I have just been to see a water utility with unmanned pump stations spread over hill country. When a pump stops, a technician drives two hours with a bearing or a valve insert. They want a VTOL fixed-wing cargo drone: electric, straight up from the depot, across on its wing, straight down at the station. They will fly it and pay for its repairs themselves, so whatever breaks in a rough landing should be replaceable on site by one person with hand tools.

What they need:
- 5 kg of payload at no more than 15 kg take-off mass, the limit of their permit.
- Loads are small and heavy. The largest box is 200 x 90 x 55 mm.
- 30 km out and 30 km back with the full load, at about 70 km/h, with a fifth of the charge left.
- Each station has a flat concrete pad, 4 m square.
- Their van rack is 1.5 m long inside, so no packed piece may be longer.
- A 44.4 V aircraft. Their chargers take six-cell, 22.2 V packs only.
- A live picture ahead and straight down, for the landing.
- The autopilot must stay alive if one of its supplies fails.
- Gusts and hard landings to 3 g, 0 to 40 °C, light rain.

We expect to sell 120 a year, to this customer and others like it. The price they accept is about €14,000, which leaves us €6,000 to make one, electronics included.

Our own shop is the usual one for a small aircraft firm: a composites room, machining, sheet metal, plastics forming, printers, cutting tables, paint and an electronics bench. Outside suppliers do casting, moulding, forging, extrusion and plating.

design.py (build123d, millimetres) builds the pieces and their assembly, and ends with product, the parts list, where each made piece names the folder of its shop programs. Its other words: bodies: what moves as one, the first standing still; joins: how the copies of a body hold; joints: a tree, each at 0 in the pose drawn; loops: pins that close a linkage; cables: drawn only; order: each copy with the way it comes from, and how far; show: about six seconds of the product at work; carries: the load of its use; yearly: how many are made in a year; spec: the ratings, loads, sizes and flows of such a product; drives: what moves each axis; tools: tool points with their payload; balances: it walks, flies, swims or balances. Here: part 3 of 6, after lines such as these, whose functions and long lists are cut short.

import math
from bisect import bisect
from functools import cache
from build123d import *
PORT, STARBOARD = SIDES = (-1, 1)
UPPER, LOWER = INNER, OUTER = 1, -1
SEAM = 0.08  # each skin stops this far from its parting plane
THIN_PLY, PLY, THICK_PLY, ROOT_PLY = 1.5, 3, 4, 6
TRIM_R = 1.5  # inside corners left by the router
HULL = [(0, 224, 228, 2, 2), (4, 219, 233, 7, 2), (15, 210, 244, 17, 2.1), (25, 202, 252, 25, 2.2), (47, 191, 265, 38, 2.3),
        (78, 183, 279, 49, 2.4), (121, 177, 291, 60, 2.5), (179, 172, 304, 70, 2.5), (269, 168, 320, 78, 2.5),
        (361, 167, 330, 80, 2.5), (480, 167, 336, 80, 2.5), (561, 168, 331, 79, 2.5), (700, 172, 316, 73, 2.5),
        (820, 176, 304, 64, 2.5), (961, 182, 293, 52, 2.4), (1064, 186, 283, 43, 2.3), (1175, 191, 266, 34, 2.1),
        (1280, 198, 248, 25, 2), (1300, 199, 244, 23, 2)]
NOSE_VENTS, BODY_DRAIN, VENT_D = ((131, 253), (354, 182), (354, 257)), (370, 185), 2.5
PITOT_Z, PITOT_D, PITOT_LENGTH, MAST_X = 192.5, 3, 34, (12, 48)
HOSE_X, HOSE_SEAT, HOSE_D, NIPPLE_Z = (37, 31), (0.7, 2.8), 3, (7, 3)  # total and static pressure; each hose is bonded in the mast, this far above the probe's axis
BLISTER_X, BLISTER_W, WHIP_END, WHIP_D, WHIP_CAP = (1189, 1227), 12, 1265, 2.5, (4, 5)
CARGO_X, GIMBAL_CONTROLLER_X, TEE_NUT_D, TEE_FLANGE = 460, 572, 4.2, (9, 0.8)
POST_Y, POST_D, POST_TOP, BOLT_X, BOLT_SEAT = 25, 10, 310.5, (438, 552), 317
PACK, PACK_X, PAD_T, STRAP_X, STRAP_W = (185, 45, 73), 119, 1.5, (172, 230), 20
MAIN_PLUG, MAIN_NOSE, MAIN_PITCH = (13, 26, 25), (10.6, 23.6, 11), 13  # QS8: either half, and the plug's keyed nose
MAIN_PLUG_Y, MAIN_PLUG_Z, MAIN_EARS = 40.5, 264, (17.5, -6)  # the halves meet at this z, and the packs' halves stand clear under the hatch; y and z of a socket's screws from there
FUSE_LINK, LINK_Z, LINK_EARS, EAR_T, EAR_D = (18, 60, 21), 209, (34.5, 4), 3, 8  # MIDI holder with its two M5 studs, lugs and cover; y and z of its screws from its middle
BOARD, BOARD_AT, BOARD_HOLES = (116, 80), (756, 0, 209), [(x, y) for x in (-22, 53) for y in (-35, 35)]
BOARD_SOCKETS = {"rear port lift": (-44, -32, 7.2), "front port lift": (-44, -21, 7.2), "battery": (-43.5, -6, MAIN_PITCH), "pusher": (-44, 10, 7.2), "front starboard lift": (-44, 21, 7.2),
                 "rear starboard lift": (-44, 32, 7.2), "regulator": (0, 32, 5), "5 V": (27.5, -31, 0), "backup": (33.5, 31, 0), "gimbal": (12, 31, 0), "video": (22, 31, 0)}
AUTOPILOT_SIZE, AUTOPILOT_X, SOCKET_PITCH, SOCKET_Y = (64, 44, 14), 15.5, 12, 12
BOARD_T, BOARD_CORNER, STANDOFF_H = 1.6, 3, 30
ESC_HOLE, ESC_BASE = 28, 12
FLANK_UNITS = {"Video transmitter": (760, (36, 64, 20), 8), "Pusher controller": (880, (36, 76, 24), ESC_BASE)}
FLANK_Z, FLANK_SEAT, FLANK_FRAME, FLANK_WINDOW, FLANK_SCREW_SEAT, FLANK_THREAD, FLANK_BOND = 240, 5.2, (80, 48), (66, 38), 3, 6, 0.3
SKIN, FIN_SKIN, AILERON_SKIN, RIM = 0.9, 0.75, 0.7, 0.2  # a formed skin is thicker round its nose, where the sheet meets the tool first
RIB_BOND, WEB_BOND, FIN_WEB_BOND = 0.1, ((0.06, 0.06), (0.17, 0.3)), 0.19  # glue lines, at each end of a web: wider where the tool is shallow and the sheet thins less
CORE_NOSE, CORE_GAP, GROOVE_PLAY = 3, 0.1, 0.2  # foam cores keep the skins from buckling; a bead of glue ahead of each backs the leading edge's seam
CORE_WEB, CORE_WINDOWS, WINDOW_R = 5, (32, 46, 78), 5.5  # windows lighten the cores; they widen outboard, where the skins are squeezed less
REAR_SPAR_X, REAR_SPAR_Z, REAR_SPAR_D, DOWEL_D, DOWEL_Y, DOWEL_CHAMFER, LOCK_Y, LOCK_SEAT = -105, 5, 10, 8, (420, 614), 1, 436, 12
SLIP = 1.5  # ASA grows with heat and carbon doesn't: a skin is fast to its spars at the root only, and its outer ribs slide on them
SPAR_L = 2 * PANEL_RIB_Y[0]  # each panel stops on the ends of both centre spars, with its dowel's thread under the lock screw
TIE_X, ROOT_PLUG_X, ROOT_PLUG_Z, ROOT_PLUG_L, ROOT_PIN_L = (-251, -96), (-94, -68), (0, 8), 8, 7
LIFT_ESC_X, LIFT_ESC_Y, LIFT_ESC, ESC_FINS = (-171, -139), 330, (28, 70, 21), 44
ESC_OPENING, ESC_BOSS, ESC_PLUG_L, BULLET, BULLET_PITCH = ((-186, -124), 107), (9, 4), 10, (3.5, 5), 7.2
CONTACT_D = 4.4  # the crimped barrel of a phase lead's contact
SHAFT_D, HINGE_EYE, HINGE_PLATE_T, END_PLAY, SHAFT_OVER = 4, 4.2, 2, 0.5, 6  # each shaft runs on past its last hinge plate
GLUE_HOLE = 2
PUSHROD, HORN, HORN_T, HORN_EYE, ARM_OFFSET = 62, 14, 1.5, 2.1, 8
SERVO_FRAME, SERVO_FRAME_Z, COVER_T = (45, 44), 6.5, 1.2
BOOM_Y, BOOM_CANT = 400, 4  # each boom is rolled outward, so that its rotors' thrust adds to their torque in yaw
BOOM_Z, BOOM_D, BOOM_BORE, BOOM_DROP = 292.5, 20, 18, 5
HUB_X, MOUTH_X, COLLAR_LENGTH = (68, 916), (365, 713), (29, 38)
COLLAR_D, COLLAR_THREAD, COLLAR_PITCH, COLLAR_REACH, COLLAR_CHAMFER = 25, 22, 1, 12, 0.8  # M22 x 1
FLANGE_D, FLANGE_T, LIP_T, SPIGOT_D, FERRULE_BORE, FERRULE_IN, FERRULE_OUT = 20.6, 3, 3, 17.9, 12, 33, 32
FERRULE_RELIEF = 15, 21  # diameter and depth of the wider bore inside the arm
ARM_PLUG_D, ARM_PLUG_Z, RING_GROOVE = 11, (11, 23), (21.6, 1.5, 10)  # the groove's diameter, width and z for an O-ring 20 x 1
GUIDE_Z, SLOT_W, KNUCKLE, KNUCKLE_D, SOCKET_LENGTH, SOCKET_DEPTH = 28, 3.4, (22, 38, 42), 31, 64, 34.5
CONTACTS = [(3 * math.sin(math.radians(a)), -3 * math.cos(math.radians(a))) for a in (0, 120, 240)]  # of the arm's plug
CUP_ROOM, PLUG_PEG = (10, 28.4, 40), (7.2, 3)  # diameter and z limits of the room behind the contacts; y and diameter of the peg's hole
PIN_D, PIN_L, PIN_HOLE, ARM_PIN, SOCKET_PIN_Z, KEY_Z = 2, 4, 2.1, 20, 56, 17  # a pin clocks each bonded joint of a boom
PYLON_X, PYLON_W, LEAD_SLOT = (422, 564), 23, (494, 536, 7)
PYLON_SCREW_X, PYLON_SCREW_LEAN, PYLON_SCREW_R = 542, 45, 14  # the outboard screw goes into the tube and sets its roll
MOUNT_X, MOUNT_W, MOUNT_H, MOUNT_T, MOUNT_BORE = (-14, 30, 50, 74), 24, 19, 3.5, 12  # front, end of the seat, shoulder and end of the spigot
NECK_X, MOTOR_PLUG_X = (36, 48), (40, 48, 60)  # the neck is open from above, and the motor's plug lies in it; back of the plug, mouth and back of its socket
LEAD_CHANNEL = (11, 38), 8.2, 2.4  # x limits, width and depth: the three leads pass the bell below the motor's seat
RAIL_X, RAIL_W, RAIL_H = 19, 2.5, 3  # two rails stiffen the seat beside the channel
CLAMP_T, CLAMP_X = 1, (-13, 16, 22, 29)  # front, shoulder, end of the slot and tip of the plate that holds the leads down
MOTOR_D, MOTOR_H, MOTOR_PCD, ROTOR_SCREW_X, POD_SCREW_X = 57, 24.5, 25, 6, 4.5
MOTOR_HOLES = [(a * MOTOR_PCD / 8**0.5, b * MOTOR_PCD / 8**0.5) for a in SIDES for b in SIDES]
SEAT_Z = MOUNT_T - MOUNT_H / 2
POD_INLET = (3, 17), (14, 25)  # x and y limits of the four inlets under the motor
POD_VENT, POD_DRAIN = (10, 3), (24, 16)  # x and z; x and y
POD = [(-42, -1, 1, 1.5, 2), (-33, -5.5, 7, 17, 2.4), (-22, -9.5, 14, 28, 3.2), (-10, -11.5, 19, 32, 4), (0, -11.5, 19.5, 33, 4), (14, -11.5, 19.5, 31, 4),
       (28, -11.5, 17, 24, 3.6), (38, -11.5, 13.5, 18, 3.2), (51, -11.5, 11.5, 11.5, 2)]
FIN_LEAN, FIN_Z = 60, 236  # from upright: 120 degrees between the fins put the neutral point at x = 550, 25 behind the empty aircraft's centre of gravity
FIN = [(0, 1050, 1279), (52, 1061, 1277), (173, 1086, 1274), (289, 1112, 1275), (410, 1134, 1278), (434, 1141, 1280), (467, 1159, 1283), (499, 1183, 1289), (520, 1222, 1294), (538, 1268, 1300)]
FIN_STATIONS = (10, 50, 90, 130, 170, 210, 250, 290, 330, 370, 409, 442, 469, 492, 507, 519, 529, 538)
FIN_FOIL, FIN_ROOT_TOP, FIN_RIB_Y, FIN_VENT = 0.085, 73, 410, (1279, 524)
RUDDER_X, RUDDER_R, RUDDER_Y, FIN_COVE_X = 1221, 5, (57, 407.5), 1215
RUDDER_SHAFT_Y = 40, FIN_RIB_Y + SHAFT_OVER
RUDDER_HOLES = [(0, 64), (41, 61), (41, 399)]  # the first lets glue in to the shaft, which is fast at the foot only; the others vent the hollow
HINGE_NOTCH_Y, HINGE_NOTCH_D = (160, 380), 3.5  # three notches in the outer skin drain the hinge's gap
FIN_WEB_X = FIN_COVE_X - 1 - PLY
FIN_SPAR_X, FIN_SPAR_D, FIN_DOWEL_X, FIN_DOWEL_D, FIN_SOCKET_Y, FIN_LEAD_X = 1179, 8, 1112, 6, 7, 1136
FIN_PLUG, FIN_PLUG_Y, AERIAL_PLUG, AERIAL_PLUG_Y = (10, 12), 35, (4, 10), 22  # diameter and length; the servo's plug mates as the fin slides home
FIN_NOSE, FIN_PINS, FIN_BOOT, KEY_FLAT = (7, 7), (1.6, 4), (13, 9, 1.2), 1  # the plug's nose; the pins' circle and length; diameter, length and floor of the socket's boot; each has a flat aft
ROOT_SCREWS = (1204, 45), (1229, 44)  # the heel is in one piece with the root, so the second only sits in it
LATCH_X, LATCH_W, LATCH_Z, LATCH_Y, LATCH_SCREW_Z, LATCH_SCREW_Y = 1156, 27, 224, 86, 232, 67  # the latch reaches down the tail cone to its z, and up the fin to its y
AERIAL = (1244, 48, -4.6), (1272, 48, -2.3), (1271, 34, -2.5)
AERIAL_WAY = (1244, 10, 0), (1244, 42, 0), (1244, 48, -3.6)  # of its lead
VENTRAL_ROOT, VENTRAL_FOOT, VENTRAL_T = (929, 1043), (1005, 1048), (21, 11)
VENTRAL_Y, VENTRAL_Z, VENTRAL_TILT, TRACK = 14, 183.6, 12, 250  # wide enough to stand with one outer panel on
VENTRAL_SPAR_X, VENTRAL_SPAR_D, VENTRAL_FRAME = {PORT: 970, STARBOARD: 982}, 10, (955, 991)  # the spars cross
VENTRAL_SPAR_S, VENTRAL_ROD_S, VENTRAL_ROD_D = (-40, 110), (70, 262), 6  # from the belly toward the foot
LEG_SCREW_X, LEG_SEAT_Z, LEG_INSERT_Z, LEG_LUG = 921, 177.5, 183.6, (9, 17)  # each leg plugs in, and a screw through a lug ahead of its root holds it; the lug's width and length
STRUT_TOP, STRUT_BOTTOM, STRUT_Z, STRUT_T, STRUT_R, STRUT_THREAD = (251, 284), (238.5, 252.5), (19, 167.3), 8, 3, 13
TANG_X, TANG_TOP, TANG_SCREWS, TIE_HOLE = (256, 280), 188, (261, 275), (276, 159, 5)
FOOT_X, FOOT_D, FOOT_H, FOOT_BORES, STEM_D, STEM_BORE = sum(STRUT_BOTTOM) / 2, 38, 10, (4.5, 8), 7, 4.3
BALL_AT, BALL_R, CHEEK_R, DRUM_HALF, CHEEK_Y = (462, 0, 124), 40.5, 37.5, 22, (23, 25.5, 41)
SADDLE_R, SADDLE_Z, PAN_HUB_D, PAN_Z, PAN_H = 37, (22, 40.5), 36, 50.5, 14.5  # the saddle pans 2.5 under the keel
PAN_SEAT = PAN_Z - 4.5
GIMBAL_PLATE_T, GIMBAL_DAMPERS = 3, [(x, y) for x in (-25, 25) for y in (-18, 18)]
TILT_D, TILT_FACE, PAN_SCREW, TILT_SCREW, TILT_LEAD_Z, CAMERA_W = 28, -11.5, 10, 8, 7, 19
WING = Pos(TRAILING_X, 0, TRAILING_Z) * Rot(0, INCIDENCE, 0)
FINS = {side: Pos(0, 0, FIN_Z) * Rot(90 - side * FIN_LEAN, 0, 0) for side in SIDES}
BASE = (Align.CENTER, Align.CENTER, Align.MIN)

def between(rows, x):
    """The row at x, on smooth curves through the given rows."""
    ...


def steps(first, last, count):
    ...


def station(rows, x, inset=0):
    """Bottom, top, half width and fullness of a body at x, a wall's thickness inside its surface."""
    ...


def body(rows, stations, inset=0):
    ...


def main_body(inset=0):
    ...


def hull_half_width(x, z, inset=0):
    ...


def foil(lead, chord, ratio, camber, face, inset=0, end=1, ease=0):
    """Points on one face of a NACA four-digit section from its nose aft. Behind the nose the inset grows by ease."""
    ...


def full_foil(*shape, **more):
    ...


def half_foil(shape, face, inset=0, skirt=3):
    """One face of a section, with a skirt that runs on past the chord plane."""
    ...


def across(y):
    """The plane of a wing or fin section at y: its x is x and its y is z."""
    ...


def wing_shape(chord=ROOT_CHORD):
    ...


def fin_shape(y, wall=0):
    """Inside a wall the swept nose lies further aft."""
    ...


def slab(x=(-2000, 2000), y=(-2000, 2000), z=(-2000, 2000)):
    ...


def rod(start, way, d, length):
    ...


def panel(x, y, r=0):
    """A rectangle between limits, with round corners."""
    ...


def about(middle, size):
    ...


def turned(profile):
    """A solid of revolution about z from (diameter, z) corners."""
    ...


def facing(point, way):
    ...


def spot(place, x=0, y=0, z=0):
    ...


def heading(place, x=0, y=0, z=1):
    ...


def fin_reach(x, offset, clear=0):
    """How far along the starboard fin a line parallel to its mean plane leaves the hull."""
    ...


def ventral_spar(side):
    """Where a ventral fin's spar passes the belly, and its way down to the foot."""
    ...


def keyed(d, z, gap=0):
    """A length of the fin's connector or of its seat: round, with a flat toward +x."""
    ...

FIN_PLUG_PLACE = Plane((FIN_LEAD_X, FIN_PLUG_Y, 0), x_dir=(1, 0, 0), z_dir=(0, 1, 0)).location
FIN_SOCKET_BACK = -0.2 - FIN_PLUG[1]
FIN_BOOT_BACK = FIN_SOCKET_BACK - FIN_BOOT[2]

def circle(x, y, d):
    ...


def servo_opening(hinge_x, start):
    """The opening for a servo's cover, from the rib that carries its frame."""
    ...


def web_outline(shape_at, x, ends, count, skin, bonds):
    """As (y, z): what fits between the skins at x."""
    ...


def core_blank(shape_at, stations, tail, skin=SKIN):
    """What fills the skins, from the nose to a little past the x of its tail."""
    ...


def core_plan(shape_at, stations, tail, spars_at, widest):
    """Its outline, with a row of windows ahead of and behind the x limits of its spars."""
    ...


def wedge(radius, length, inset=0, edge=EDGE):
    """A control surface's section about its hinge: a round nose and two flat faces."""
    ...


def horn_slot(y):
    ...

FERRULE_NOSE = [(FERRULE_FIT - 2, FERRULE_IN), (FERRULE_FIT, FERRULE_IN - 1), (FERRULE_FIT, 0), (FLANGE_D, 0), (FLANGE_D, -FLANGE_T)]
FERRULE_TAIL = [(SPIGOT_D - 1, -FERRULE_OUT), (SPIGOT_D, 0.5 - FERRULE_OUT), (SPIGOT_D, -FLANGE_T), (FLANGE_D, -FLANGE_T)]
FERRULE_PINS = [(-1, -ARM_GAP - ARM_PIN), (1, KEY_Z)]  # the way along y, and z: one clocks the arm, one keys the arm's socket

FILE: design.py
def make_arm_ferrule():
    with BuildPart() as part:
        add(turned([(FERRULE_BORE, FERRULE_IN), *FERRULE_NOSE, *FERRULE_TAIL[-2::-1], (FERRULE_BORE, -FERRULE_OUT)]))
        add(Pos(0, 0, -FERRULE_OUT) * turned([(0, 0), (FERRULE_RELIEF[0], 0), FERRULE_RELIEF, (0, FERRULE_RELIEF[1] + 0.3 * FERRULE_RELIEF[0])]), mode=Mode.SUBTRACT)
        add(rod((-20, 0, GUIDE_Z), (1, 0, 0), 3, 40), mode=Mode.SUBTRACT)  # M3
        add([rod((0, 0, z), (0, way, 0), PIN_HOLE, BOOM_D) for way, z in FERRULE_PINS], mode=Mode.SUBTRACT)
    return part.part


COLLAR_LIP_D, COLLAR_SKIRT_D, COLLAR_RELIEF_D = SPIGOT_D + 0.4, BOOM_D + 0.4, COLLAR_THREAD + 0.2


def make_collar(aft):
    """A union nut: its lip draws the ferrule's flange onto the socket's mouth. An O-ring that grips the arm keeps it from shaking loose."""
    end = COLLAR_REACH - COLLAR_LENGTH[aft]
    with BuildPart() as part:
        with Locations((0, 0, end)):
            Cylinder(COLLAR_D / 2, COLLAR_LENGTH[aft], align=BASE)
        chamfer(edges().filter_by(GeomType.CIRCLE), COLLAR_CHAMFER)
        add(turned([(0, COLLAR_REACH), (COLLAR_THREAD, COLLAR_REACH), (COLLAR_THREAD, -0.5), (COLLAR_RELIEF_D, -0.5), (COLLAR_RELIEF_D, -FLANGE_T), (COLLAR_LIP_D, -FLANGE_T),
                    (COLLAR_LIP_D, -FLANGE_T - LIP_T), (COLLAR_SKIRT_D, -FLANGE_T - LIP_T), (COLLAR_SKIRT_D, end), (0, end)]), mode=Mode.SUBTRACT)
        with Locations((0, 0, -RING_GROOVE[2])):
            Cylinder(RING_GROOVE[0] / 2, RING_GROOVE[1], mode=Mode.SUBTRACT)
    return part.part


MIDDLE_X = MOUTH_X[0] + KNUCKLE[2], MOUTH_X[1] - KNUCKLE[2]
MIDDLE_Z = BOOM_Z - BOOM_DROP


def lead_slot():
    return panel(LEAD_SLOT[:2], about(0, LEAD_SLOT[2]), LEAD_SLOT[2] / 2 - 0.1)


def leaning(side, angle):
    return Vector(0, 0, 1).rotate(Axis.X, -side * angle)


# x, way out from the axis, diameter
MIDDLE_HOLES = [*((x, Vector(0, 0, -1), PIN_HOLE) for x in (MOUTH_X[0] + SOCKET_PIN_Z, MOUTH_X[1] - SOCKET_PIN_Z)),
                *((PYLON_SCREW_X, leaning(side, PYLON_SCREW_LEAN - BOOM_CANT), 1.7) for side in SIDES)]


def make_middle_tube():
    with BuildPart() as part:
        with BuildSketch(Plane.YZ.offset(MIDDLE_X[0])):
            Circle(BOOM_D / 2)
            Circle(BOOM_BORE / 2, mode=Mode.SUBTRACT)
        extrude(amount=MIDDLE_X[1] - MIDDLE_X[0])
        extrude(lead_slot(), amount=BOOM_D, mode=Mode.SUBTRACT)
        add([rod((x, 0, 0), out, d, BOOM_D) for x, out, d in MIDDLE_HOLES], mode=Mode.SUBTRACT)
    return part.part


def make_pylon():
    with BuildPart() as part:
        extrude(Pos(0, 0, MIDDLE_Z + 4) * panel(PYLON_X, about(0, PYLON_W), 3), amount=20)
        extrude(WING * (Plane.XZ * Face(full_foil(*wing_shape(), inset=-0.3))), amount=20, both=True, mode=Mode.SUBTRACT)
        add([rod((x, 0, MIDDLE_Z + 10), (0, 0, 1), POST_D, POST_TOP - MIDDLE_Z - 10) for x in BOLT_X])
        add(rod((MIDDLE_X[0], 0, MIDDLE_Z), (1, 0, 0), BOOM_D + 0.3, 300), mode=Mode.SUBTRACT)
        extrude(Pos(0, 0, MIDDLE_Z) * lead_slot(), amount=30, mode=Mode.SUBTRACT)
        with Locations(*[(x, 0, POST_TOP) for x in BOLT_X]):
            Hole(2.5, 10.5)
        for out in (leaning(side, PYLON_SCREW_LEAN) for side in SIDES):
            add([rod(Vector(PYLON_SCREW_X, 0, MIDDLE_Z) + out * r, out, d, 20) for r, d in ((5, 2.4), (PYLON_SCREW_R, 4.6))], mode=Mode.SUBTRACT)
    return part.part


def motor_seat():
    return panel(MOUNT_X[:2], about(0, MOUNT_W - 2 * RAIL_W), 3)


def lead_channel():
    return panel(LEAD_CHANNEL[0], about(0, LEAD_CHANNEL[1]), 3)


def make_motor_mount():
    """The origin lies on the motor's axis, level with the arm; x points along the arm."""
    front, step, shoulder, end = MOUNT_X
    with BuildPart() as part:
        add([slab((front, NECK_X[0]), about(0, MOUNT_W), about(0, MOUNT_H)), rod((NECK_X[0], 0, 0), (1, 0, 0), BOOM_D, shoulder - NECK_X[0]) & slab(z=about(0, MOUNT_H))])
        with BuildSketch(Plane.YZ.offset(shoulder)):
            Circle(SPIGOT_D / 2)
        extrude(amount=end - shoulder)
        chamfer(faces().sort_by(Axis.X)[-1].edges(), 0.5)
        add([slab((front, NECK_X[1]), z=(0, 20)), slab((front, step), z=(SEAT_Z + RAIL_H, 20)), slab((front, RAIL_X), z=(SEAT_Z, 20))], mode=Mode.SUBTRACT)
        extrude(Pos(0, 0, SEAT_Z) * motor_seat(), amount=RAIL_H, dir=(0, 0, 1), mode=Mode.SUBTRACT)
        extrude(Pos(0, 0, SEAT_Z - LEAD_CHANNEL[2]) * lead_channel(), amount=MOUNT_H, dir=(0, 0, 1), mode=Mode.SUBTRACT)
        add(rod((step - 1, 0, 0), (1, 0, 0), MOUNT_BORE, end), mode=Mode.SUBTRACT)
        add(rod((shoulder + ARM_PIN, 0, 0), (0, 0, -1), PIN_HOLE, BOOM_D), mode=Mode.SUBTRACT)
        with Locations(Pos(0, 0, -MOUNT_H / 2) * Rot(180, 0, 0)):
            with Locations(*MOTOR_HOLES):
                CounterSinkHole(1.7, 3.4, MOUNT_T, 90)
            with Locations((-POD_SCREW_X, 0), (POD_SCREW_X, 0)):
                Hole(1.5, MOUNT_T)  # M3
    return part.part


def make_lead_clamp():
    """The motor's screws hold it between seat and motor. Its tongue roofs the channel under the bell, and squeezes the leads by 0.1."""
    front, shoulder, slot, tip = CLAMP_X
    with BuildPart() as part:
        with BuildSketch():
            add([panel((front, shoulder), about(0, MOUNT_W), 2), panel((front, tip), about(0, MOUNT_W - 2 * RAIL_W - 1), 3)])
            add(panel((front - 5, slot), about(0, LEAD_CHANNEL[1] + 0.4), 1), mode=Mode.SUBTRACT)
            with Locations(*MOTOR_HOLES):
                Circle(1.7, mode=Mode.SUBTRACT)
        extrude(amount=CLAMP_T)
    return part.part


POD_FLOOR = POD[4][1] + 0.1


def make_pod_half(inboard):
    """The pod parts at the motor's axis; the inboard half slides back along the arm, and uncovers the motor's plug."""
    way = 1 if inboard else -1
    with BuildPart() as part:
        add(body(POD, steps(way * SEAM, POD[-inboard][0], 8)))
        add(body(POD, steps(-way, 33 if inboard else -30, 5), 1.4) - slab(z=(-20, -MOUNT_H / 2)), mode=Mode.SUBTRACT)
        add(rod((0, 0, SEAT_Z + 3), (0, 0, 1), MOTOR_D + 2, 30), mode=Mode.SUBTRACT)
        add(slab((MOUNT_X[0] - 0.5, NECK_X[0] + 0.3), about(0, MOUNT_W + 0.5), (-MOUNT_H / 2, MOUNT_H / 2 + 0.3)), mode=Mode.SUBTRACT)
        add(rod((NECK_X[0] - 0.3, 0, 0), (1, 0, 0), BOOM_D + 0.4, 40), mode=Mode.SUBTRACT)
        add([rod((way * POD_SCREW_X, 0, -20), (0, 0, 1), 3.4, 12), rod((way * POD_SCREW_X, 0, POD_FLOOR), (0, 0, -1), 6.4, 3)], mode=Mode.SUBTRACT)
        extrude([Pos(0, 0, SEAT_Z) * panel([way * x for x in POD_INLET[0]], [side * y for y in POD_INLET[1]], 3) for side in SIDES], amount=10, dir=(0, 0, -1), mode=Mode.SUBTRACT)
        if inboard:
            add([rod((POD_VENT[0], -40, POD_VENT[1]), (0, 1, 0), VENT_D, 80), *(rod((POD_DRAIN[0], side * POD_DRAIN[1], SEAT_Z), (0, 0, -1), VENT_D, 10) for side in SIDES)], mode=Mode.SUBTRACT)
    return part.part


# ================================================================ V-tail

@cache
def fin_half(face, inset=0, skirt=3):
    stations = [*FIN_STATIONS[:-1], FIN_STATIONS[-1] - inset]
    return Solid.make_loft([across(y) * half_foil(fin_shape(y, inset), face, inset, skirt) for y in stations])


def fin_thickness(x, y):
    """Half the fin's thickness."""
    return between(foil(*fin_shape(y), UPPER), x)[0]


def root_cut(face, depth):
    """What the tail cone takes from one face of a fin, down to a depth under that face."""
    edge = []
    for x in (1056, 1066, 1082, 1105, 1135, 1165, 1195, FIN_COVE_X + 8):
        thick = fin_thickness(max(x, 1064), 55)
        edge.append((x, max(fin_reach(x, face * offset, 0.5) for offset in (thick, thick - depth))))
    return Face(Wire([Edge.make_spline(edge), *Wire.make_polygon([edge[-1], (edge[-1][0], 0), (1030, 0), (1030, edge[0][1]), edge[0]], close=False).edges()]))


def fin_cuts(face):
    """The root that follows the tail cone, the ruddervator's room, and the servo's opening."""
    cuts = [root_cut(face, 1.5), panel((FIN_COVE_X, 1310), (0, FIN_RIB_Y), TRIM_R)]
    if face == INNER:
        return cuts + [panel(*servo_opening(RUDDER_X, FIN_ROOT_TOP), 2)]
    return cuts + [circle(LATCH_X, LATCH_SCREW_Y, 4), circle(*ROOT_SCREWS[0], 3.4), circle(*FIN_VENT, 2), *(circle(FIN_COVE_X, y, HINGE_NOTCH_D) for y in steps(*HINGE_NOTCH_Y, 2))]


def make_fin_skin(side, face):
    with BuildPart() as part:
        add(fin_half(face))
        add(slab(y=(20, 600), z=(face * SEAM, face * 50)), mode=Mode.INTERSECT)
        add(fin_half(face, FIN_SKIN), mode=Mode.SUBTRACT)
        extrude(fin_cuts(face), amount=30, both=True, mode=Mode.SUBTRACT)
        if side == PORT:
            mirror(about=Plane.XY, mode=Mode.REPLACE)
    return part.part


def make_fin_aerial(side):
    with BuildPart() as part:
        a, b, c = [Vector(x, y, z * side) for x, y, z in AERIAL]
        add([rod(a, b - a, 2.2, (b - a).length), rod(b, c - b, 3, (c - b).length), Pos(b) * Solid.make_sphere(1.8)])
    return part.part


LATCH_INSERT_Z = fin_thickness(LATCH_X, LATCH_SCREW_Y) - 1.5


def make_fin_root(side):
    """The root rib inside the skins, and the heel under the ruddervator."""
    def length(y0, y1, inset, end):
        return Solid.make_loft([across(y) * full_foil(*fin_shape(y, inset), inset=inset, end=end, ease=inset / 10) for y in steps(y0, y1, 2)])

    a, b, c = map(Vector, AERIAL)
    with BuildPart() as part:
        add(length(12, FIN_ROOT_TOP, FIN_SKIN + RIM + RIB_BOND, 0.85) & slab((1000, FIN_COVE_X + 0.4)))
        add(length(12, RUDDER_Y[0] - END_PLAY, 0, 1) & slab((FIN_COVE_X + 0.4, 1300)))
        add(FINS[STARBOARD].inverse() * main_body(-0.3), mode=Mode.SUBTRACT)
        add(slab((1000, 1074)), mode=Mode.SUBTRACT)
        extrude(root_cut(OUTER, 3) & panel((1000, FIN_COVE_X), (0, 80)), amount=20, both=True, mode=Mode.SUBTRACT)
        add([rod((x, 0, 0), (0, 1, 0), d + 0.2, 80) for x, d in ((FIN_SPAR_X, FIN_SPAR_D), (FIN_DOWEL_X, FIN_DOWEL_D))], mode=Mode.SUBTRACT)
        add(rod((RUDDER_X, RUDDER_SHAFT_Y[0] - END_PLAY, 0), (0, 1, 0), SHAFT_D + 0.3, 40), mode=Mode.SUBTRACT)  # blind, so that the shaft can't sink
        extrude([across(y) * panel(x, about(0, w), 3) for x, w, y in (((1084, 1106), 9, 0), ((1118, 1150), 12, FIN_PLUG_Y + FIN_PLUG[1]), ((1162, 1172), 11, 0), ((1186, 1199), 8, 0))], amount=80, dir=(0, 1, 0), mode=Mode.SUBTRACT)
        add([FIN_PLUG_PLACE * keyed(FIN_PLUG[0], (-20, FIN_PLUG[1] + 0.2), 0.1), rod((AERIAL[0][0], 0, 0), (0, 1, 0), AERIAL_PLUG[0] + 0.2, AERIAL_PLUG_Y + AERIAL_PLUG[1] + 0.2)], mode=Mode.SUBTRACT)
        add([rod((LATCH_X, LATCH_SCREW_Y, -LATCH_INSERT_Z), (0, 0, 1), 4, 10), rod((LATCH_X, LATCH_SCREW_Y, -LATCH_INSERT_Z), (0, 0, -1), 6, 3)], mode=Mode.SUBTRACT)
        add([rod((x, y, -10), (0, 0, 1), 1.8, 12.5) for x, y in ROOT_SCREWS], mode=Mode.SUBTRACT)
        add([rod(a, b - a, 2.4, (b - a).length), rod(b, c - b, 3.2, (c - b).length + 0.2), Pos(b) * Solid.make_sphere(2)], mode=Mode.SUBTRACT)
        add([rod(start, Vector(end) - start, 2.6, math.dist(start, end) + 0.8) for start, end in zip(AERIAL_WAY, AERIAL_WAY[1:])], mode=Mode.SUBTRACT)
        if side == PORT:
            mirror(about=Plane.XY, mode=Mode.REPLACE)
    return part.part


def make_fin_top_rib():
    with BuildPart() as part:
        with BuildSketch():
            add(Face(full_foil(*fin_shape(FIN_RIB_Y + PLY, FIN_SKIN), inset=FIN_SKIN + RIM + RIB_BOND, end=0.8, ease=0.1)))
            add([circle(FIN_SPAR_X, 0, FIN_SPAR_D + 0.2), circle(RUDDER_X, 0, SHAFT_D + 0.5)], mode=Mode.SUBTRACT)
        extrude(amount=PLY)
    return part.part


def fin_core():
    """It fills the fin from the servo to the top rib, ahead of the spar."""
    spar = about(FIN_SPAR_X, FIN_SPAR_D + 2 * CORE_GAP)
    outline = (lambda y: fin_shape(y, FIN_SKIN)), steps(FIN_ROOT_TOP + SERVO_FRAME[1] + 2, FIN_RIB_Y - CORE_GAP, 6), spar[0]
    return core_blank(*outline, FIN_SKIN), core_plan(*outline, lambda y: spar, CORE_WINDOWS[2]), []

def make_fin_web():
    """Bonded to both skins, it closes the torsion box ahead of the ruddervator."""
    with BuildPart() as part:
        extrude(web_outline(lambda y: fin_shape(y, FIN_SKIN), FIN_WEB_X + PLY, (FIN_ROOT_TOP, RUDDER_Y[1] + END_PLAY), 8, FIN_SKIN, [FIN_WEB_BOND] * 2), amount=PLY, dir=(0, 0, 1))
    return part.part


def make_ruddervator():
    """The origin lies on the hinge line."""
    def length(y0, y1, inset=0):
        return Solid.make_loft([across(y) * wedge(RUDDER_R, between(FIN, y)[1] - RUDDER_X, inset) for y in steps(y0, y1, 4)])

    roof = RUDDER_Y[1] - 6
    gusset = Solid.extrude(Face(Wire.make_polygon([(-6, roof - 18, -6), (6, roof + 1, -6), (-6, roof + 1, -6)])), (0, 0, 12))
    with BuildPart() as part:
        add(length(RUDDER_Y[0], RUDDER_Y[1] + HINGE_PLATE_T))
        add(slab((-10, 18.5), (RUDDER_Y[1], 450)), mode=Mode.SUBTRACT)
        add(length(RUDDER_Y[0] + 2, roof, 0.9).cut(gusset, slab((-10, 20), (0, FIN_ROOT_TOP + ARM_OFFSET + 5))), mode=Mode.SUBTRACT)  # solid round the horn
        add([rod((0, 0, 0), (0, 1, 0), SHAFT_D + 0.2, 450), horn_slot(FIN_ROOT_TOP + ARM_OFFSET)], mode=Mode.SUBTRACT)
        with Locations(*RUDDER_HOLES):
            Hole(GLUE_HOLE / 2)
    return part.part


LATCH_T = 2.6, 3.6  # of the dish and of its rim
LATCH_SEATS = hull_half_width(LATCH_X, LATCH_SCREW_Z) + LATCH_T[0] + 0.2, fin_thickness(LATCH_X, LATCH_SCREW_Y) + LATCH_T[0]


def make_fin_latch(side):
    """A dished strap across the joint, screwed to the fin's root and to the tail cone."""
    def layer(out):
        fin = Solid.make_loft([across(y) * full_foil(*fin_shape(y), inset=-out) for y in (20, 60, 100)])
        return [body(HULL, steps(LATCH_X - 24, LATCH_X + 24, 3), -out), FINS[STARBOARD] * fin]

    def outlines(inset):
        """Square to the tail cone, and square to the fin."""
        x = about(LATCH_X, LATCH_W - 2 * inset)
        with BuildSketch(mode=Mode.PRIVATE) as on_fin:
            add(panel(x, (20, LATCH_Y - 20)))
            with Locations((LATCH_X, LATCH_Y - 20)):
                Ellipse(LATCH_W / 2 - inset, 20 - inset)
        on_cone = Solid.extrude(Plane.XZ * panel(x, (LATCH_Z + inset, FIN_Z + 30), 11 - inset), (0, 90, 0)) - FINS[STARBOARD] * slab(z=(0, 200))
        return on_cone, FINS[STARBOARD] * Solid.extrude(on_fin.face(), (0, 0, -20))

    screws = [((LATCH_X, LATCH_SEATS[0], LATCH_SCREW_Z), Vector(0, 1, 0)), (spot(FINS[STARBOARD], LATCH_X, LATCH_SCREW_Y, -LATCH_SEATS[1]), heading(FINS[STARBOARD], z=-1))]
    with BuildPart() as part:
        add([outline & skin for outline, skin in zip(outlines(0), layer(LATCH_T[1]))])
        add(layer(0.06), mode=Mode.SUBTRACT)
        add([outline.cut(*layer(LATCH_T[0])) for outline in outlines(2)], mode=Mode.SUBTRACT)
        for seat, way in screws:
            add([rod(seat, -way, 3.4, 5), rod(seat, way, 6.4, 4)], mode=Mode.SUBTRACT)
        if side == PORT:
            mirror(about=Plane.XZ, mode=Mode.REPLACE)
    return part.part


# ================================================================ legs

def ventral_place(side):
    """The root's plane, which touches the belly; z points away from it."""
    slope = (station(HULL, VENTRAL_ROOT[1])[0] - station(HULL, VENTRAL_ROOT[0])[0]) / (VENTRAL_ROOT[1] - VENTRAL_ROOT[0])
    return Pos(sum(VENTRAL_ROOT) / 2, side * VENTRAL_Y, VENTRAL_Z) * Rot(0, -math.degrees(math.atan(slope)), 0) * Rot(180 + side * VENTRAL_TILT, 0, 0)


def make_ventral_fin(side):
    into = ventral_place(side).inverse()
    foot = spot(into, sum(VENTRAL_FOOT) / 2, side * TRACK, 0.8)
    root_chord, foot_chord = VENTRAL_ROOT[1] - VENTRAL_ROOT[0], VENTRAL_FOOT[1] - VENTRAL_FOOT[0]

    def section(t, inset=0, end=1, short=0):
        chord = root_chord + (foot_chord - root_chord) * t - short
        thick = VENTRAL_T[0] + (VENTRAL_T[1] - VENTRAL_T[0]) * t - short / 4
        return Pos(foot * t) * full_foil(-chord / 2, chord, thick / chord, 0, inset=inset, end=end)

    root, way = ventral_spar(side)
    with BuildPart() as part:
        add(Solid.make_loft([section(-0.03), section(0.955), section(0.98, short=3), section(0.993, short=8), section(1, short=16)], ruled=True))
        along = into * Plane(root, x_dir=way.cross(Vector(1, 0, 0)), z_dir=way).location
        webs = (VENTRAL_SPAR_D + 2.8, -30, VENTRAL_SPAR_S[1] + 30), (VENTRAL_ROD_D + 2.8, -30, 400), (200, VENTRAL_ROD_S[1] - 12, 400)  # solid round the spar, round the rod and at the foot
        solid = [along * slab((-30, 30), about(0, width), ends) for width, *ends in webs]
        add(Solid.make_loft([section(t, 1.4, 0.88) for t in (0.005, 0.9)], ruled=True).cut(*solid), mode=Mode.SUBTRACT)
        add([rod((x, 0, -3), (0, 0, 1), 4, 5) for x in (-36, 16)], mode=Mode.SUBTRACT)  # vents of the two hollows
        seat, (width, length) = Vector(LEG_SCREW_X, side * VENTRAL_Y, LEG_SEAT_Z), LEG_LUG
        add([into * rod(seat, (0, 0, 1), width, 8), into * slab((seat.X, seat.X + length), about(seat.Y, width), (seat.Z, seat.Z + 8))])
        add([into * main_body(-0.1), slab(z=(-9, -1))], mode=Mode.SUBTRACT)  # the flat blunts the root's inner edge
        add(into * rod(seat - (0, 0, 5), (0, 0, 1), 3.4, 20), mode=Mode.SUBTRACT)
        add([into * rod(root - way * 20, way, d + 0.3, end + 21) for d, end in ((VENTRAL_SPAR_D, VENTRAL_SPAR_S[1]), (VENTRAL_ROD_D, VENTRAL_ROD_S[1]))], mode=Mode.SUBTRACT)
    return part.part


def strut_outline():
    """As (x, z)."""
    low, high = STRUT_Z
    face = Face(Wire.make_polygon([(STRUT_BOTTOM[0], low), (STRUT_BOTTOM[1], low), (STRUT_TOP[1], high), (TANG_X[1], high), (TANG_X[1], TANG_TOP),
                                   (TANG_X[0], TANG_TOP), (TANG_X[0], high), (STRUT_TOP[0], high)]))
    return face.fillet_2d(2.1, [v for v in face.vertices() if v.X in TANG_X and v.Y == high])


STRUT_HOLES = [((x, TANG_TOP, 0), (0, -1, 0)) for x in TANG_SCREWS] + [((FOOT_X, STRUT_Z[0], 0), (0, 1, 0))]  # M4


def make_nose_strut():
    with BuildPart() as part:
        extrude(strut_outline(), amount=STRUT_T / 2, both=True)
        fillet([edge for edge in edges() if edge.length > 100], STRUT_R)
        with Locations(TIE_HOLE[:2]):
            Hole(TIE_HOLE[2] / 2)
        add([rod(start, way, 4, STRUT_THREAD) for start, way in STRUT_HOLES], mode=Mode.SUBTRACT)
    return part.part


def make_foot_stem():
    with BuildPart() as part:
        Cylinder(STEM_D / 2, STRUT_Z[0] - FOOT_H, align=BASE)
        Hole(STEM_BORE / 2)
    return part.part


FOOT_PROFILE = [(STEM_D + 3, FOOT_H), (FOOT_D - 10, 7), (FOOT_D - 2, 4.5), (FOOT_D, 3), (FOOT_D, 0)]
FOOT_SEAT = 5


def make_foot():
    with BuildPart() as part:
        add(turned([(FOOT_BORES[0], FOOT_H), *FOOT_PROFILE, (FOOT_BORES[1], 0), (FOOT_BORES[1], FOOT_SEAT), (FOOT_BORES[0], FOOT_SEAT)]))
    return part.part


# ================================================================ camera gimbal

def barrel(more=0):
    """The tilting drum's outside, about y."""
    half, rim = DRUM_HALF + more, BALL_R - 2.5 + more
    corners = [(rim, half), (0, half), (0, -half), (rim, -half)]
    outline = Wire([Edge.make_three_point_arc((rim, -half), (BALL_R + more, 0), (rim, half)), *(Edge.make_line(a, b) for a, b in zip(corners, corners[1:]))])
    return Solid.revolve(Face(outline), 360, Axis.Y)


def make_gimbal_yoke():
    with BuildPart() as part:
        with Locations((0, 0, SADDLE_Z[0])):
            Cylinder(SADDLE_R, SADDLE_Z[1] - SADDLE_Z[0], align=BASE)
        fillet(faces().sort_by(Axis.Z)[-1].edges(), 2)
        add(slab(y=about(0, 2 * CHEEK_Y[1] - 0.6)), mode=Mode.INTERSECT)
        with BuildSketch(Plane.YZ):
            with Locations((0, SADDLE_Z[0])):
                Polygon((-26, 7), (-11, 0), (11, 0), (26, 7), (26, -1), (-26, -1), align=None)
        extrude(amount=40, both=True, mode=Mode.SUBTRACT)
        add(rod((0, -CHEEK_Y[1], 0), (0, 1, 0), 2 * CHEEK_R, 2 * CHEEK_Y[1]))
        add(rod((0, 0, SADDLE_Z[1] - 4), (0, 0, 1), PAN_HUB_D, PAN_Z - SADDLE_Z[1] + 4))
        add(barrel(CHEEK_Y[0] - DRUM_HALF), mode=Mode.SUBTRACT)
        add(rod((0, 0, 30), (0, 0, 1), 7, 30), mode=Mode.SUBTRACT)
        for side in SIDES:
            add([rod((0, side * PAN_SCREW, 30), (0, 0, 1), 3.4, 30), rod((0, side * PAN_SCREW, PAN_SEAT), (0, 0, -1), 6.5, 15)], mode=Mode.SUBTRACT)
            add(rod((side * TILT_SCREW, 0, 0), (0, -1, 0), 2.9, 30), mode=Mode.SUBTRACT)
        add([rod((0, 0, 0), (0, 1, 0), 8.1, 30), rod((0, -30, 22), (0, 1, 0), 9, 60), rod((0, 0, TILT_LEAD_Z), (0, -1, 0), 5, 30)], mode=Mode.SUBTRACT)
    return part.part


def make_gimbal_cheek():
    rise = CHEEK_Y[2] - CHEEK_Y[1]

    def dome(radius, height):
        arc = Edge.make_three_point_arc((radius, 0, 0), (radius * 0.6, 0, height * 0.72), (0, 0, height))
        return Solid.revolve(Face(Wire([arc, Edge.make_line(arc @ 1, (0, 0, 0)), Edge.make_line((0, 0, 0), arc @ 0)])), 360, Axis.Z)

    with BuildPart() as part:
        add(dome(CHEEK_R + 1.5, rise))
        Cylinder(CHEEK_R, 50, mode=Mode.INTERSECT)
        add(Pos(0, 0, -0.1) * dome(CHEEK_R - 1.5, rise - 1.4), mode=Mode.SUBTRACT)
    return part.part


WINDOW_X = 2.6 - BALL_R
BEARING_SEAT = 16.04, 5  # the ring is bonded in


def make_drum_half(side):
    """The port half is screwed to the tilt motor; the starboard half runs on the bearing."""
    wall = 1.5
    keep = [slab((-8, 50), (-30, 30), (up * (CAMERA_W / 2 + 0.1), up * (CAMERA_W / 2 + 1.7))) for up in SIDES]
    keep.append(rod((WINDOW_X + 3, 0, 0), (-1, 0, 0), 26, 10))
    keep.append(rod((0, TILT_FACE + 1.9, 0), (0, -1, 0), TILT_D + 6, 20) if side == PORT else rod((0, DRUM_HALF - 6.5, 0), (0, 1, 0), 21, 10))
    with BuildPart() as part:
        add(barrel())
        add(slab(y=(0, side * 30)), mode=Mode.INTERSECT)
        add(barrel(-wall).cut(*keep), mode=Mode.SUBTRACT)
        add([rod((-20, 0, 0), (-1, 0, 0), 19, 30), rod((WINDOW_X - 0.1, 0, 0), (1, 0, 0), 22.3, 1.7)], mode=Mode.SUBTRACT)
        if side == PORT:
            add(rod((0, TILT_FACE, 0), (0, -1, 0), TILT_D + 3, 20), mode=Mode.SUBTRACT)
            with Locations(*[facing((way * TILT_SCREW, TILT_FACE + 1.9, 0), (0, 1, 0)) for way in SIDES]):
                CounterSinkHole(1.45, 2.8, 3, 90)
        else:
            add([rod((0, DRUM_HALF - BEARING_SEAT[1], 0), (0, 1, 0), BEARING_SEAT[0], 10), rod((0, 12, 0), (0, 1, 0), 13, 10)], mode=Mode.SUBTRACT)  # 688 bearing
    return part.part


PIVOT_D, PIVOT_BORE = 7.96, 5  # bonded into the yoke and the 688 bearing
PIVOT_PROFILE = [(7, CHEEK_Y[1] - DRUM_HALF + 5), (PIVOT_D, CHEEK_Y[1] - DRUM_HALF + 4.5), (PIVOT_D, 0), (14, 0), (14, -1.5)]


def make_tilt_pivot():
    with BuildPart() as part:
        add(turned([(PIVOT_BORE, PIVOT_PROFILE[0][1]), *PIVOT_PROFILE, (PIVOT_BORE, PIVOT_PROFILE[-1][1])]))
    return part.part


def make_gimbal_plate():
    with BuildPart() as part:
        with BuildSketch():
            RectangleRounded(62, 48, 6)
            with Locations(*GIMBAL_DAMPERS):
                Circle(1.5, mode=Mode.SUBTRACT)  # M3
            with Locations((0, -PAN_SCREW), (0, PAN_SCREW)):
                Circle(1.7, mode=Mode.SUBTRACT)
            Circle(4, mode=Mode.SUBTRACT)
            with Locations((-21, 0), (21, 0)):
                SlotOverall(22, 12, 90, mode=Mode.SUBTRACT)
        extrude(amount=GIMBAL_PLATE_T)
    return part.part


def make_power_board():
    with BuildPart() as part:
        with BuildSketch():
            RectangleRounded(*BOARD, BOARD_CORNER)
            with Locations(*BOARD_HOLES):
                Circle(1.6, mode=Mode.SUBTRACT)
        extrude(amount=BOARD_T)
    return part.part


# ================================================================ bought parts

def make_tube(d, bore, length, tip_d=None):
    """Roll-wrapped carbon tube or pultruded rod, along z."""
    tip_d = tip_d or d
    with BuildPart() as part:
        add(turned([(bore, 0), (d, 0), (tip_d, length), (bore and bore - d + tip_d, length)]))
    return part.part


def make_screw(d, length, head):
    """head: the (diameter, z) corners of its outline from the shank outward."""
    top = head[-1][1]
    with BuildPart() as part:
        add(turned([(0, -length), (0.78 * d, -length), (d, 0.12 * d - length), *head, (0, top)]))
        with BuildSketch(Plane.XY.offset(top)):
            RegularPolygon(0.34 * d, 6, major_radius=False)
        extrude(amount=-0.35 * d, mode=Mode.SUBTRACT)
    return part.part


def make_button_screw(d, length):
    return make_screw(d, length, [(d, 0), (1.9 * d, 0), (1.9 * d, 0.1 * d), (1.6 * d, 0.32 * d), (0.9 * d, 0.55 * d)])


def make_cap_screw(d, length):
    return make_screw(d, length, [(d, 0), (1.5 * d + 1, 0), (1.5 * d + 1, 0.9 * d), (1.3 * d + 1, d)])


def make_flanged_screw(d, length):
    return make_screw(d, length, [(d, 0), (2.3 * d, 0), (2.3 * d, 0.2 * d), (1.7 * d, 0.24 * d), (0.9 * d, 0.55 * d)])


def make_countersunk_screw(d, length):
    return make_screw(d, length, [(d, -0.62 * d), (2.24 * d, 0)])


def make_tapping_screw(d, length):
    with BuildPart() as part:
        add(turned([(0, -length), (0.2 * d, -length), (d, 0.8 * d - length), (d, 0), (1.9 * d, 0), (1.9 * d, 0.48 * d), (1.27 * d, 0.83 * d), (0, 0.83 * d)]))
        with Locations((0, 0, 0.83 * d)):
            Box(d, 0.4, 1.6, mode=Mode.SUBTRACT)
            Box(0.4, d, 1.6, mode=Mode.SUBTRACT)
    return part.part


def make_nut(d, flats, height, collar=0):
    with BuildPart() as part:
        with BuildSketch():
            RegularPolygon(flats / 2, 6, major_radius=False)
        extrude(amount=height)
        if collar:
            Cylinder(flats / 2 - 0.5, height + collar, align=BASE)
        Hole(d / 2)
    return part.part


def make_insert(d, length):
    with BuildPart() as part:
        add(turned([(d, 0), (d + 1, 0), (d + 1, -length), (d, -length)]))
    return part.part


def make_tee_nut():
    """The flange lies on z = 0, the knurled barrel in the plywood below."""
    with BuildPart() as part:
        add(turned([(3, -PLY), (TEE_NUT_D, -PLY), (TEE_NUT_D, 0), (TEE_FLANGE[0], 0), TEE_FLANGE, (3, TEE_FLANGE[1])]))
    return part.part


def make_standoff(length, depth):
    with BuildPart() as part:
        with BuildSketch():
            RegularPolygon(2.75, 6, major_radius=False)
        extrude(amount=length)
        add(rod((0, 0, 0), (0, 0, -1), 3, 6))
        add(rod((0, 0, length), (0, 0, -1), 3, depth), mode=Mode.SUBTRACT)
    return part.part


def make_o_ring(bore, cord):
    with BuildPart() as part:
        Torus((bore + cord) / 2, cord / 2)
    return part.part


def make_arm(aft):
    """Its two pin holes lie toward -x."""
    with BuildPart() as part:
        add(make_tube(BOOM_D, BOOM_BORE, ARM_LENGTH[aft]))
        add([rod((0, 0, z), (-1, 0, 0), PIN_HOLE, BOOM_D) for z in (ARM_PIN, ARM_LENGTH[aft] - ARM_PIN)], mode=Mode.SUBTRACT)
    return part.part


def make_rear_spar():
    """The lock screws pass its upper wall, toward +y."""
    with BuildPart() as part:
        add(make_tube(REAR_SPAR_D, DOWEL_D, SPAR_L))
        add([rod((0, 0, SPAR_L / 2 + side * LOCK_Y), (0, 1, 0), 3.4, REAR_SPAR_D) for side in SIDES], mode=Mode.SUBTRACT)
    return part.part


def make_motor_connector(plug):
    """The halves meet at z = 0. The socket is bonded in the mount's bore; the plug comes away with its motor."""
    back, mouth, end = MOTOR_PLUG_X
    with BuildPart() as part:
        add(rod((0, 0, 0), (0, 0, -1 if plug else 1), MOUNT_BORE - 0.1, mouth - back if plug else end - mouth))
        with Locations(*CONTACTS):
            Cylinder(BULLET[0] / 2, BULLET[1] - 0.5 * plug, align=BASE, mode=Mode.ADD if plug else Mode.SUBTRACT)
    return part.part


def arm_pins(d, length):
    return [rod((x, y, ARM_PLUG_Z[1]), (0, 0, -1), d, length) for x, y in CONTACTS]


def make_arm_socket():
    """Bonded in the ferrule; it meets the plug as the arm slides home."""
    with BuildPart() as part:
        add(rod((0, 0, ARM_PLUG_Z[0]), (0, 0, 1), FERRULE_BORE - 0.1, ARM_PLUG_Z[1] - ARM_PLUG_Z[0] - 0.3))
        add([*arm_pins(3.55, 9), slab(about(0, PIN_HOLE), (SPIGOT_D / 2 - PIN_L - 0.1, 10))], mode=Mode.SUBTRACT)
    return part.part


def make_arm_plug():
    """Its flange is bonded to the floor of the boom's socket and clocked by a peg; the solder cups lie in its back."""
    with BuildPart() as part:
        add(turned([(0, ARM_PLUG_Z[1]), (ARM_PLUG_D - 1, ARM_PLUG_Z[1]), (ARM_PLUG_D, ARM_PLUG_Z[1] + 1), (ARM_PLUG_D, SOCKET_DEPTH - 1.1), (BOOM_BORE - 0.2, SOCKET_DEPTH - 1.1),
                    (BOOM_BORE - 0.2, SOCKET_DEPTH - 0.1), (0, SOCKET_DEPTH - 0.1)]))
        add([*arm_pins(3.5, 8), rod((0, PLUG_PEG[0], SOCKET_DEPTH - 0.5), (0, 0, 1), PLUG_PEG[1] - 0.1, 4)])
        add(rod((0, 0, CUP_ROOM[1]), (0, 0, 1), CUP_ROOM[0] - 0.6, 10), mode=Mode.SUBTRACT)
    return part.part


def make_root_connector(plug):
    """The halves meet as the outer panel slides home. Long pins let the socket come and go with the centre skins."""
    with BuildPart() as part:
        with Locations((0, 0, 0.2 if plug else -SLIP - ROOT_PLUG_L)):
            add(make_case((ROOT_PLUG_X[1] - ROOT_PLUG_X[0] - 0.2, ROOT_PLUG_Z[1] - ROOT_PLUG_Z[0] - 0.2, ROOT_PLUG_L), 3.5))
        add([rod((x, 0, 0.2), (0, 0, -1), 1.5 if plug else 1.6, ROOT_PIN_L if plug else ROOT_PIN_L + SLIP + 0.2) for x in steps(-7.5, 7.5, 3)], mode=Mode.ADD if plug else Mode.SUBTRACT)
    return part.part


def make_fin_plug():
    """Its shoulder lies at z = 0. The keyed nose finds the socket's funnel, and lines the socket up before the pins meet."""
    with BuildPart() as part:
        add([keyed(FIN_PLUG[0], (0.2, 0.2 + FIN_PLUG[1])), keyed(FIN_NOSE[0], (0.2 - FIN_NOSE[1], 0.2))])
        chamfer(faces().sort_by(Axis.Z)[0].edges(), 0.6)
        with Locations((0, 0, -FIN_NOSE[1])), PolarLocations(FIN_PINS[0], 4, 45):
            Cylinder(0.55, FIN_PINS[1] + 1, align=BASE, mode=Mode.SUBTRACT)
    return part.part


def make_fin_socket():
    with BuildPart() as part:
        add(keyed(FIN_PLUG[0], (FIN_SOCKET_BACK, -0.2)))
        add(keyed(FIN_NOSE[0], (-FIN_NOSE[1], 0), 0.03), mode=Mode.SUBTRACT)
        chamfer(faces().sort_by(Axis.Z)[-1].inner_wires()[0].edges(), 0.6)
        with Locations((0, 0, -FIN_NOSE[1])), PolarLocations(FIN_PINS[0], 4, 45):
            Cylinder(0.5, FIN_PINS[1], align=BASE)
    return part.part


def make_fin_socket_boot():
    """The socket floats in it by half a millimetre and a few degrees."""
    with BuildPart() as part:
        add(keyed(FIN_BOOT[0], (FIN_BOOT_BACK, FIN_BOOT_BACK + FIN_BOOT[1])))
        add(keyed(FIN_PLUG[0], (FIN_SOCKET_BACK, 0)), mode=Mode.SUBTRACT)
        Hole(FIN_NOSE[0] / 2)
    return part.part


def ears(holes, z):
    """The foot of a unit on the joint frame, which lies at x = 0: a bar with a screw at each end."""
    with BuildPart() as part:
        with BuildSketch(Plane.YZ):
            with Locations((0, z)):
                SlotCenterToCenter(2 * holes, EAR_D)
                with GridLocations(2 * holes, 0, 2, 1):
                    Circle(1.7, mode=Mode.SUBTRACT)
        extrude(amount=-EAR_T)
    return part.part


def make_main_connector(plug):
    """The halves meet at z = 0. Two cut corners key the nose, and grooves in the plug's flanks give the fingers a grip."""
    middle = -EAR_T - MAIN_PLUG[0] / 2
    with BuildPart() as part:
        with Locations((middle, 0, 0 if plug else -MAIN_PLUG[2])):
            add(make_case(MAIN_PLUG))
        with BuildSketch():
            with Locations((middle, 0)):
                Rectangle(MAIN_NOSE[0] + 0.04 * plug, MAIN_NOSE[1])
            chamfer(vertices().group_by(Axis.Y)[0], 3)
        extrude(amount=-MAIN_NOSE[2] + 0.5 * plug, mode=Mode.ADD if plug else Mode.SUBTRACT)
        if plug:
            add([slab(about(middle, MAIN_PLUG[0]), (side * (MAIN_PLUG[1] / 2 - 0.8), side * MAIN_PLUG[1]), about(z, 1.5)) for side in SIDES for z in (12, 16, 20)], mode=Mode.SUBTRACT)
        else:
            add([ears(*MAIN_EARS), slab((-EAR_T, 0), about(0, MAIN_PLUG[1] - 6), (-MAIN_PLUG[2], MAIN_EARS[1]))])
    return part.part


def make_fuse_link():
    with BuildPart() as part:
        add(slab((-FUSE_LINK[0], 0), about(0, FUSE_LINK[1]), about(0, FUSE_LINK[2])))
        chamfer(faces().sort_by(Axis.X)[0].edges(), 2)
        add(ears(*LINK_EARS))
    return part.part


def poles_of(count):
    return steps(*about(0, (count - 1) * BULLET_PITCH), count - 1)


def make_supply_plug():
    """Its bullets point to -z."""
    with BuildPart() as part:
        add(make_case((2 * BULLET_PITCH + 1, 8, ESC_PLUG_L), 2))
        add([rod((x, 0, 0), (0, 0, -1), BULLET[0], BULLET[1] - 0.5) for x in poles_of(2)])
    return part.part


def make_phase_plug():
    """A bare housing. It goes onto the contacts once their leads are through the boom, and lets them go again."""
    with BuildPart() as part:
        add(make_case((3 * BULLET_PITCH + 1, 8, ESC_PLUG_L), 2))
        with GridLocations(BULLET_PITCH, 0, 3, 1):
            Hole(CONTACT_D / 2)
    return part.part


def make_phase_contact():
    """Crimped on its lead, it passes the boom's bore and slot."""
    with BuildPart() as part:
        add(turned([(0, 0.5 - BULLET[1]), (BULLET[0], 0.5 - BULLET[1]), (BULLET[0], 0), (CONTACT_D, 0), (CONTACT_D, ESC_PLUG_L), (0, ESC_PLUG_L)]))
    return part.part


def make_thumb_screw():
    """DIN 464, M3 x 6."""
    with BuildPart() as part:
        add(turned([(0, -6), (2.4, -6), (3, -5.7), (3, 0), (6, 0), (6, 5), (11.4, 5), (12, 5.3), (12, 7.2), (11.4, 7.5), (0, 7.5)]))
        with Locations((0, 0, 6.25)), PolarLocations(6, 34):
            Box(0.6, 0.6, 2.5, rotation=(0, 0, 45), mode=Mode.SUBTRACT)
    return part.part


def make_aerial_cap():
    with BuildPart() as part:
        Cylinder(WHIP_CAP[0] / 2, WHIP_CAP[1], align=BASE)
        fillet(edges().sort_by(Axis.Z)[-1], 1.5)
        Cylinder(WHIP_D / 2 + 0.05, 3, align=BASE, mode=Mode.SUBTRACT)
    return part.part


def make_case(size, radius=2):
    """The case of a bought unit, standing on z = 0."""
    with BuildPart() as part:
        Box(*size, align=BASE)
        fillet(edges().filter_by(Axis.Z), radius)
    return part.part


def make_battery():
    with BuildPart() as part:
        Box(*PACK, align=(Align.MIN, Align.CENTER, Align.MIN))
        fillet(edges().filter_by(Axis.X), 4)
    return part.part


def make_airspeed_sensor():
    with BuildPart() as part:
        add(make_case((24, 18, 10)))
        add([rod((-12, 0, z), (-1, 0, 0), HOSE_D / 2, 5) for z in NIPPLE_Z])
    return part.part


def make_pack_pad():
    """Stuck on the port pack, it keeps the two from chafing and gives when they swell."""
    with BuildPart() as part:
        with BuildSketch():
            RectangleRounded(PACK[0] - 10, PACK[2] - 10, 5)
        extrude(amount=PAD_T)
    return part.part


def make_strap(width, z, r):
    """Drawn tight round a width and between two heights."""
    y = about(0, width)
    with BuildPart() as part:
        with BuildSketch(Plane.YZ):
            add(panel((y[0] - 1.2, y[1] + 1.2), (z[0] - 1.2, z[1] + 1.2), r + 1.2))
            add(panel(y, z, r), mode=Mode.SUBTRACT)
        extrude(amount=STRAP_W / 2, both=True)
    return part.part


def finned_case(size, base):
    """z = 0 is the back; the fins point to +z."""
    with BuildPart() as part:
        Box(size[0], size[1], base, align=BASE)
        with GridLocations(size[0] / 7, 0, 7, 1):
            Box(1.4, ESC_FINS, size[2], align=BASE)
    return part.part


def make_lift_controller():
    """The supply's socket lies toward -y, the phases' toward +y."""
    with BuildPart() as part:
        add(finned_case(LIFT_ESC, ESC_BASE))
        add([rod((0, side * ESC_HOLE, 0), (0, 0, 1), 3.2, ESC_BASE) for side in SIDES], mode=Mode.SUBTRACT)
        add([rod((x, way * LIFT_ESC[1] / 2, ESC_BASE / 2), (0, -way, 0), *BULLET) for way, poles in zip(SIDES, (2, 3)) for x in poles_of(poles)], mode=Mode.SUBTRACT)
    return part.part


def make_flank_unit(name):
    """z = 0 is the face that the fins stand on."""
    _, size, base = FLANK_UNITS[name]
    with BuildPart() as part:
        with Locations((0, 0, -base)):
            add(finned_case(size, base))
        add([rod((0, side * ESC_HOLE, 0), (0, 0, -1), 3, FLANK_THREAD) for side in SIDES], mode=Mode.SUBTRACT)  # M3
    return part.part


def make_autopilot():
    with BuildPart() as part:
        add(make_case(AUTOPILOT_SIZE, 4))
        with Locations((0, 0, AUTOPILOT_SIZE[2])):
            with GridLocations(SOCKET_PITCH, 2 * SOCKET_Y, 5, 2):
                Box(10, 5, 6, mode=Mode.SUBTRACT)
            with Locations((BOARD_SOCKETS["backup"][0] - AUTOPILOT_X, 0)):  # the second power input
                Box(10, 5, 6, mode=Mode.SUBTRACT)
    return part.part


def make_pitot_tube():
    """The bore takes the total pressure; a jacket round it leads the static pressure from two pinholes to a port under its hose"""
    with BuildPart() as part:
        add(make_tube(PITOT_D, 1.2, PITOT_LENGTH))
        add(Pos(0, 0, 6) * make_tube(PITOT_D - 0.6, 1.7, HOSE_X[1] - 5), mode=Mode.SUBTRACT)
        add([rod((1, 0, HOSE_X[1]), (1, 0, 0), 1.2, 1), *(rod((0, side, 7), (0, side, 0), 0.5, 1) for side in SIDES)], mode=Mode.SUBTRACT)
    return part.part
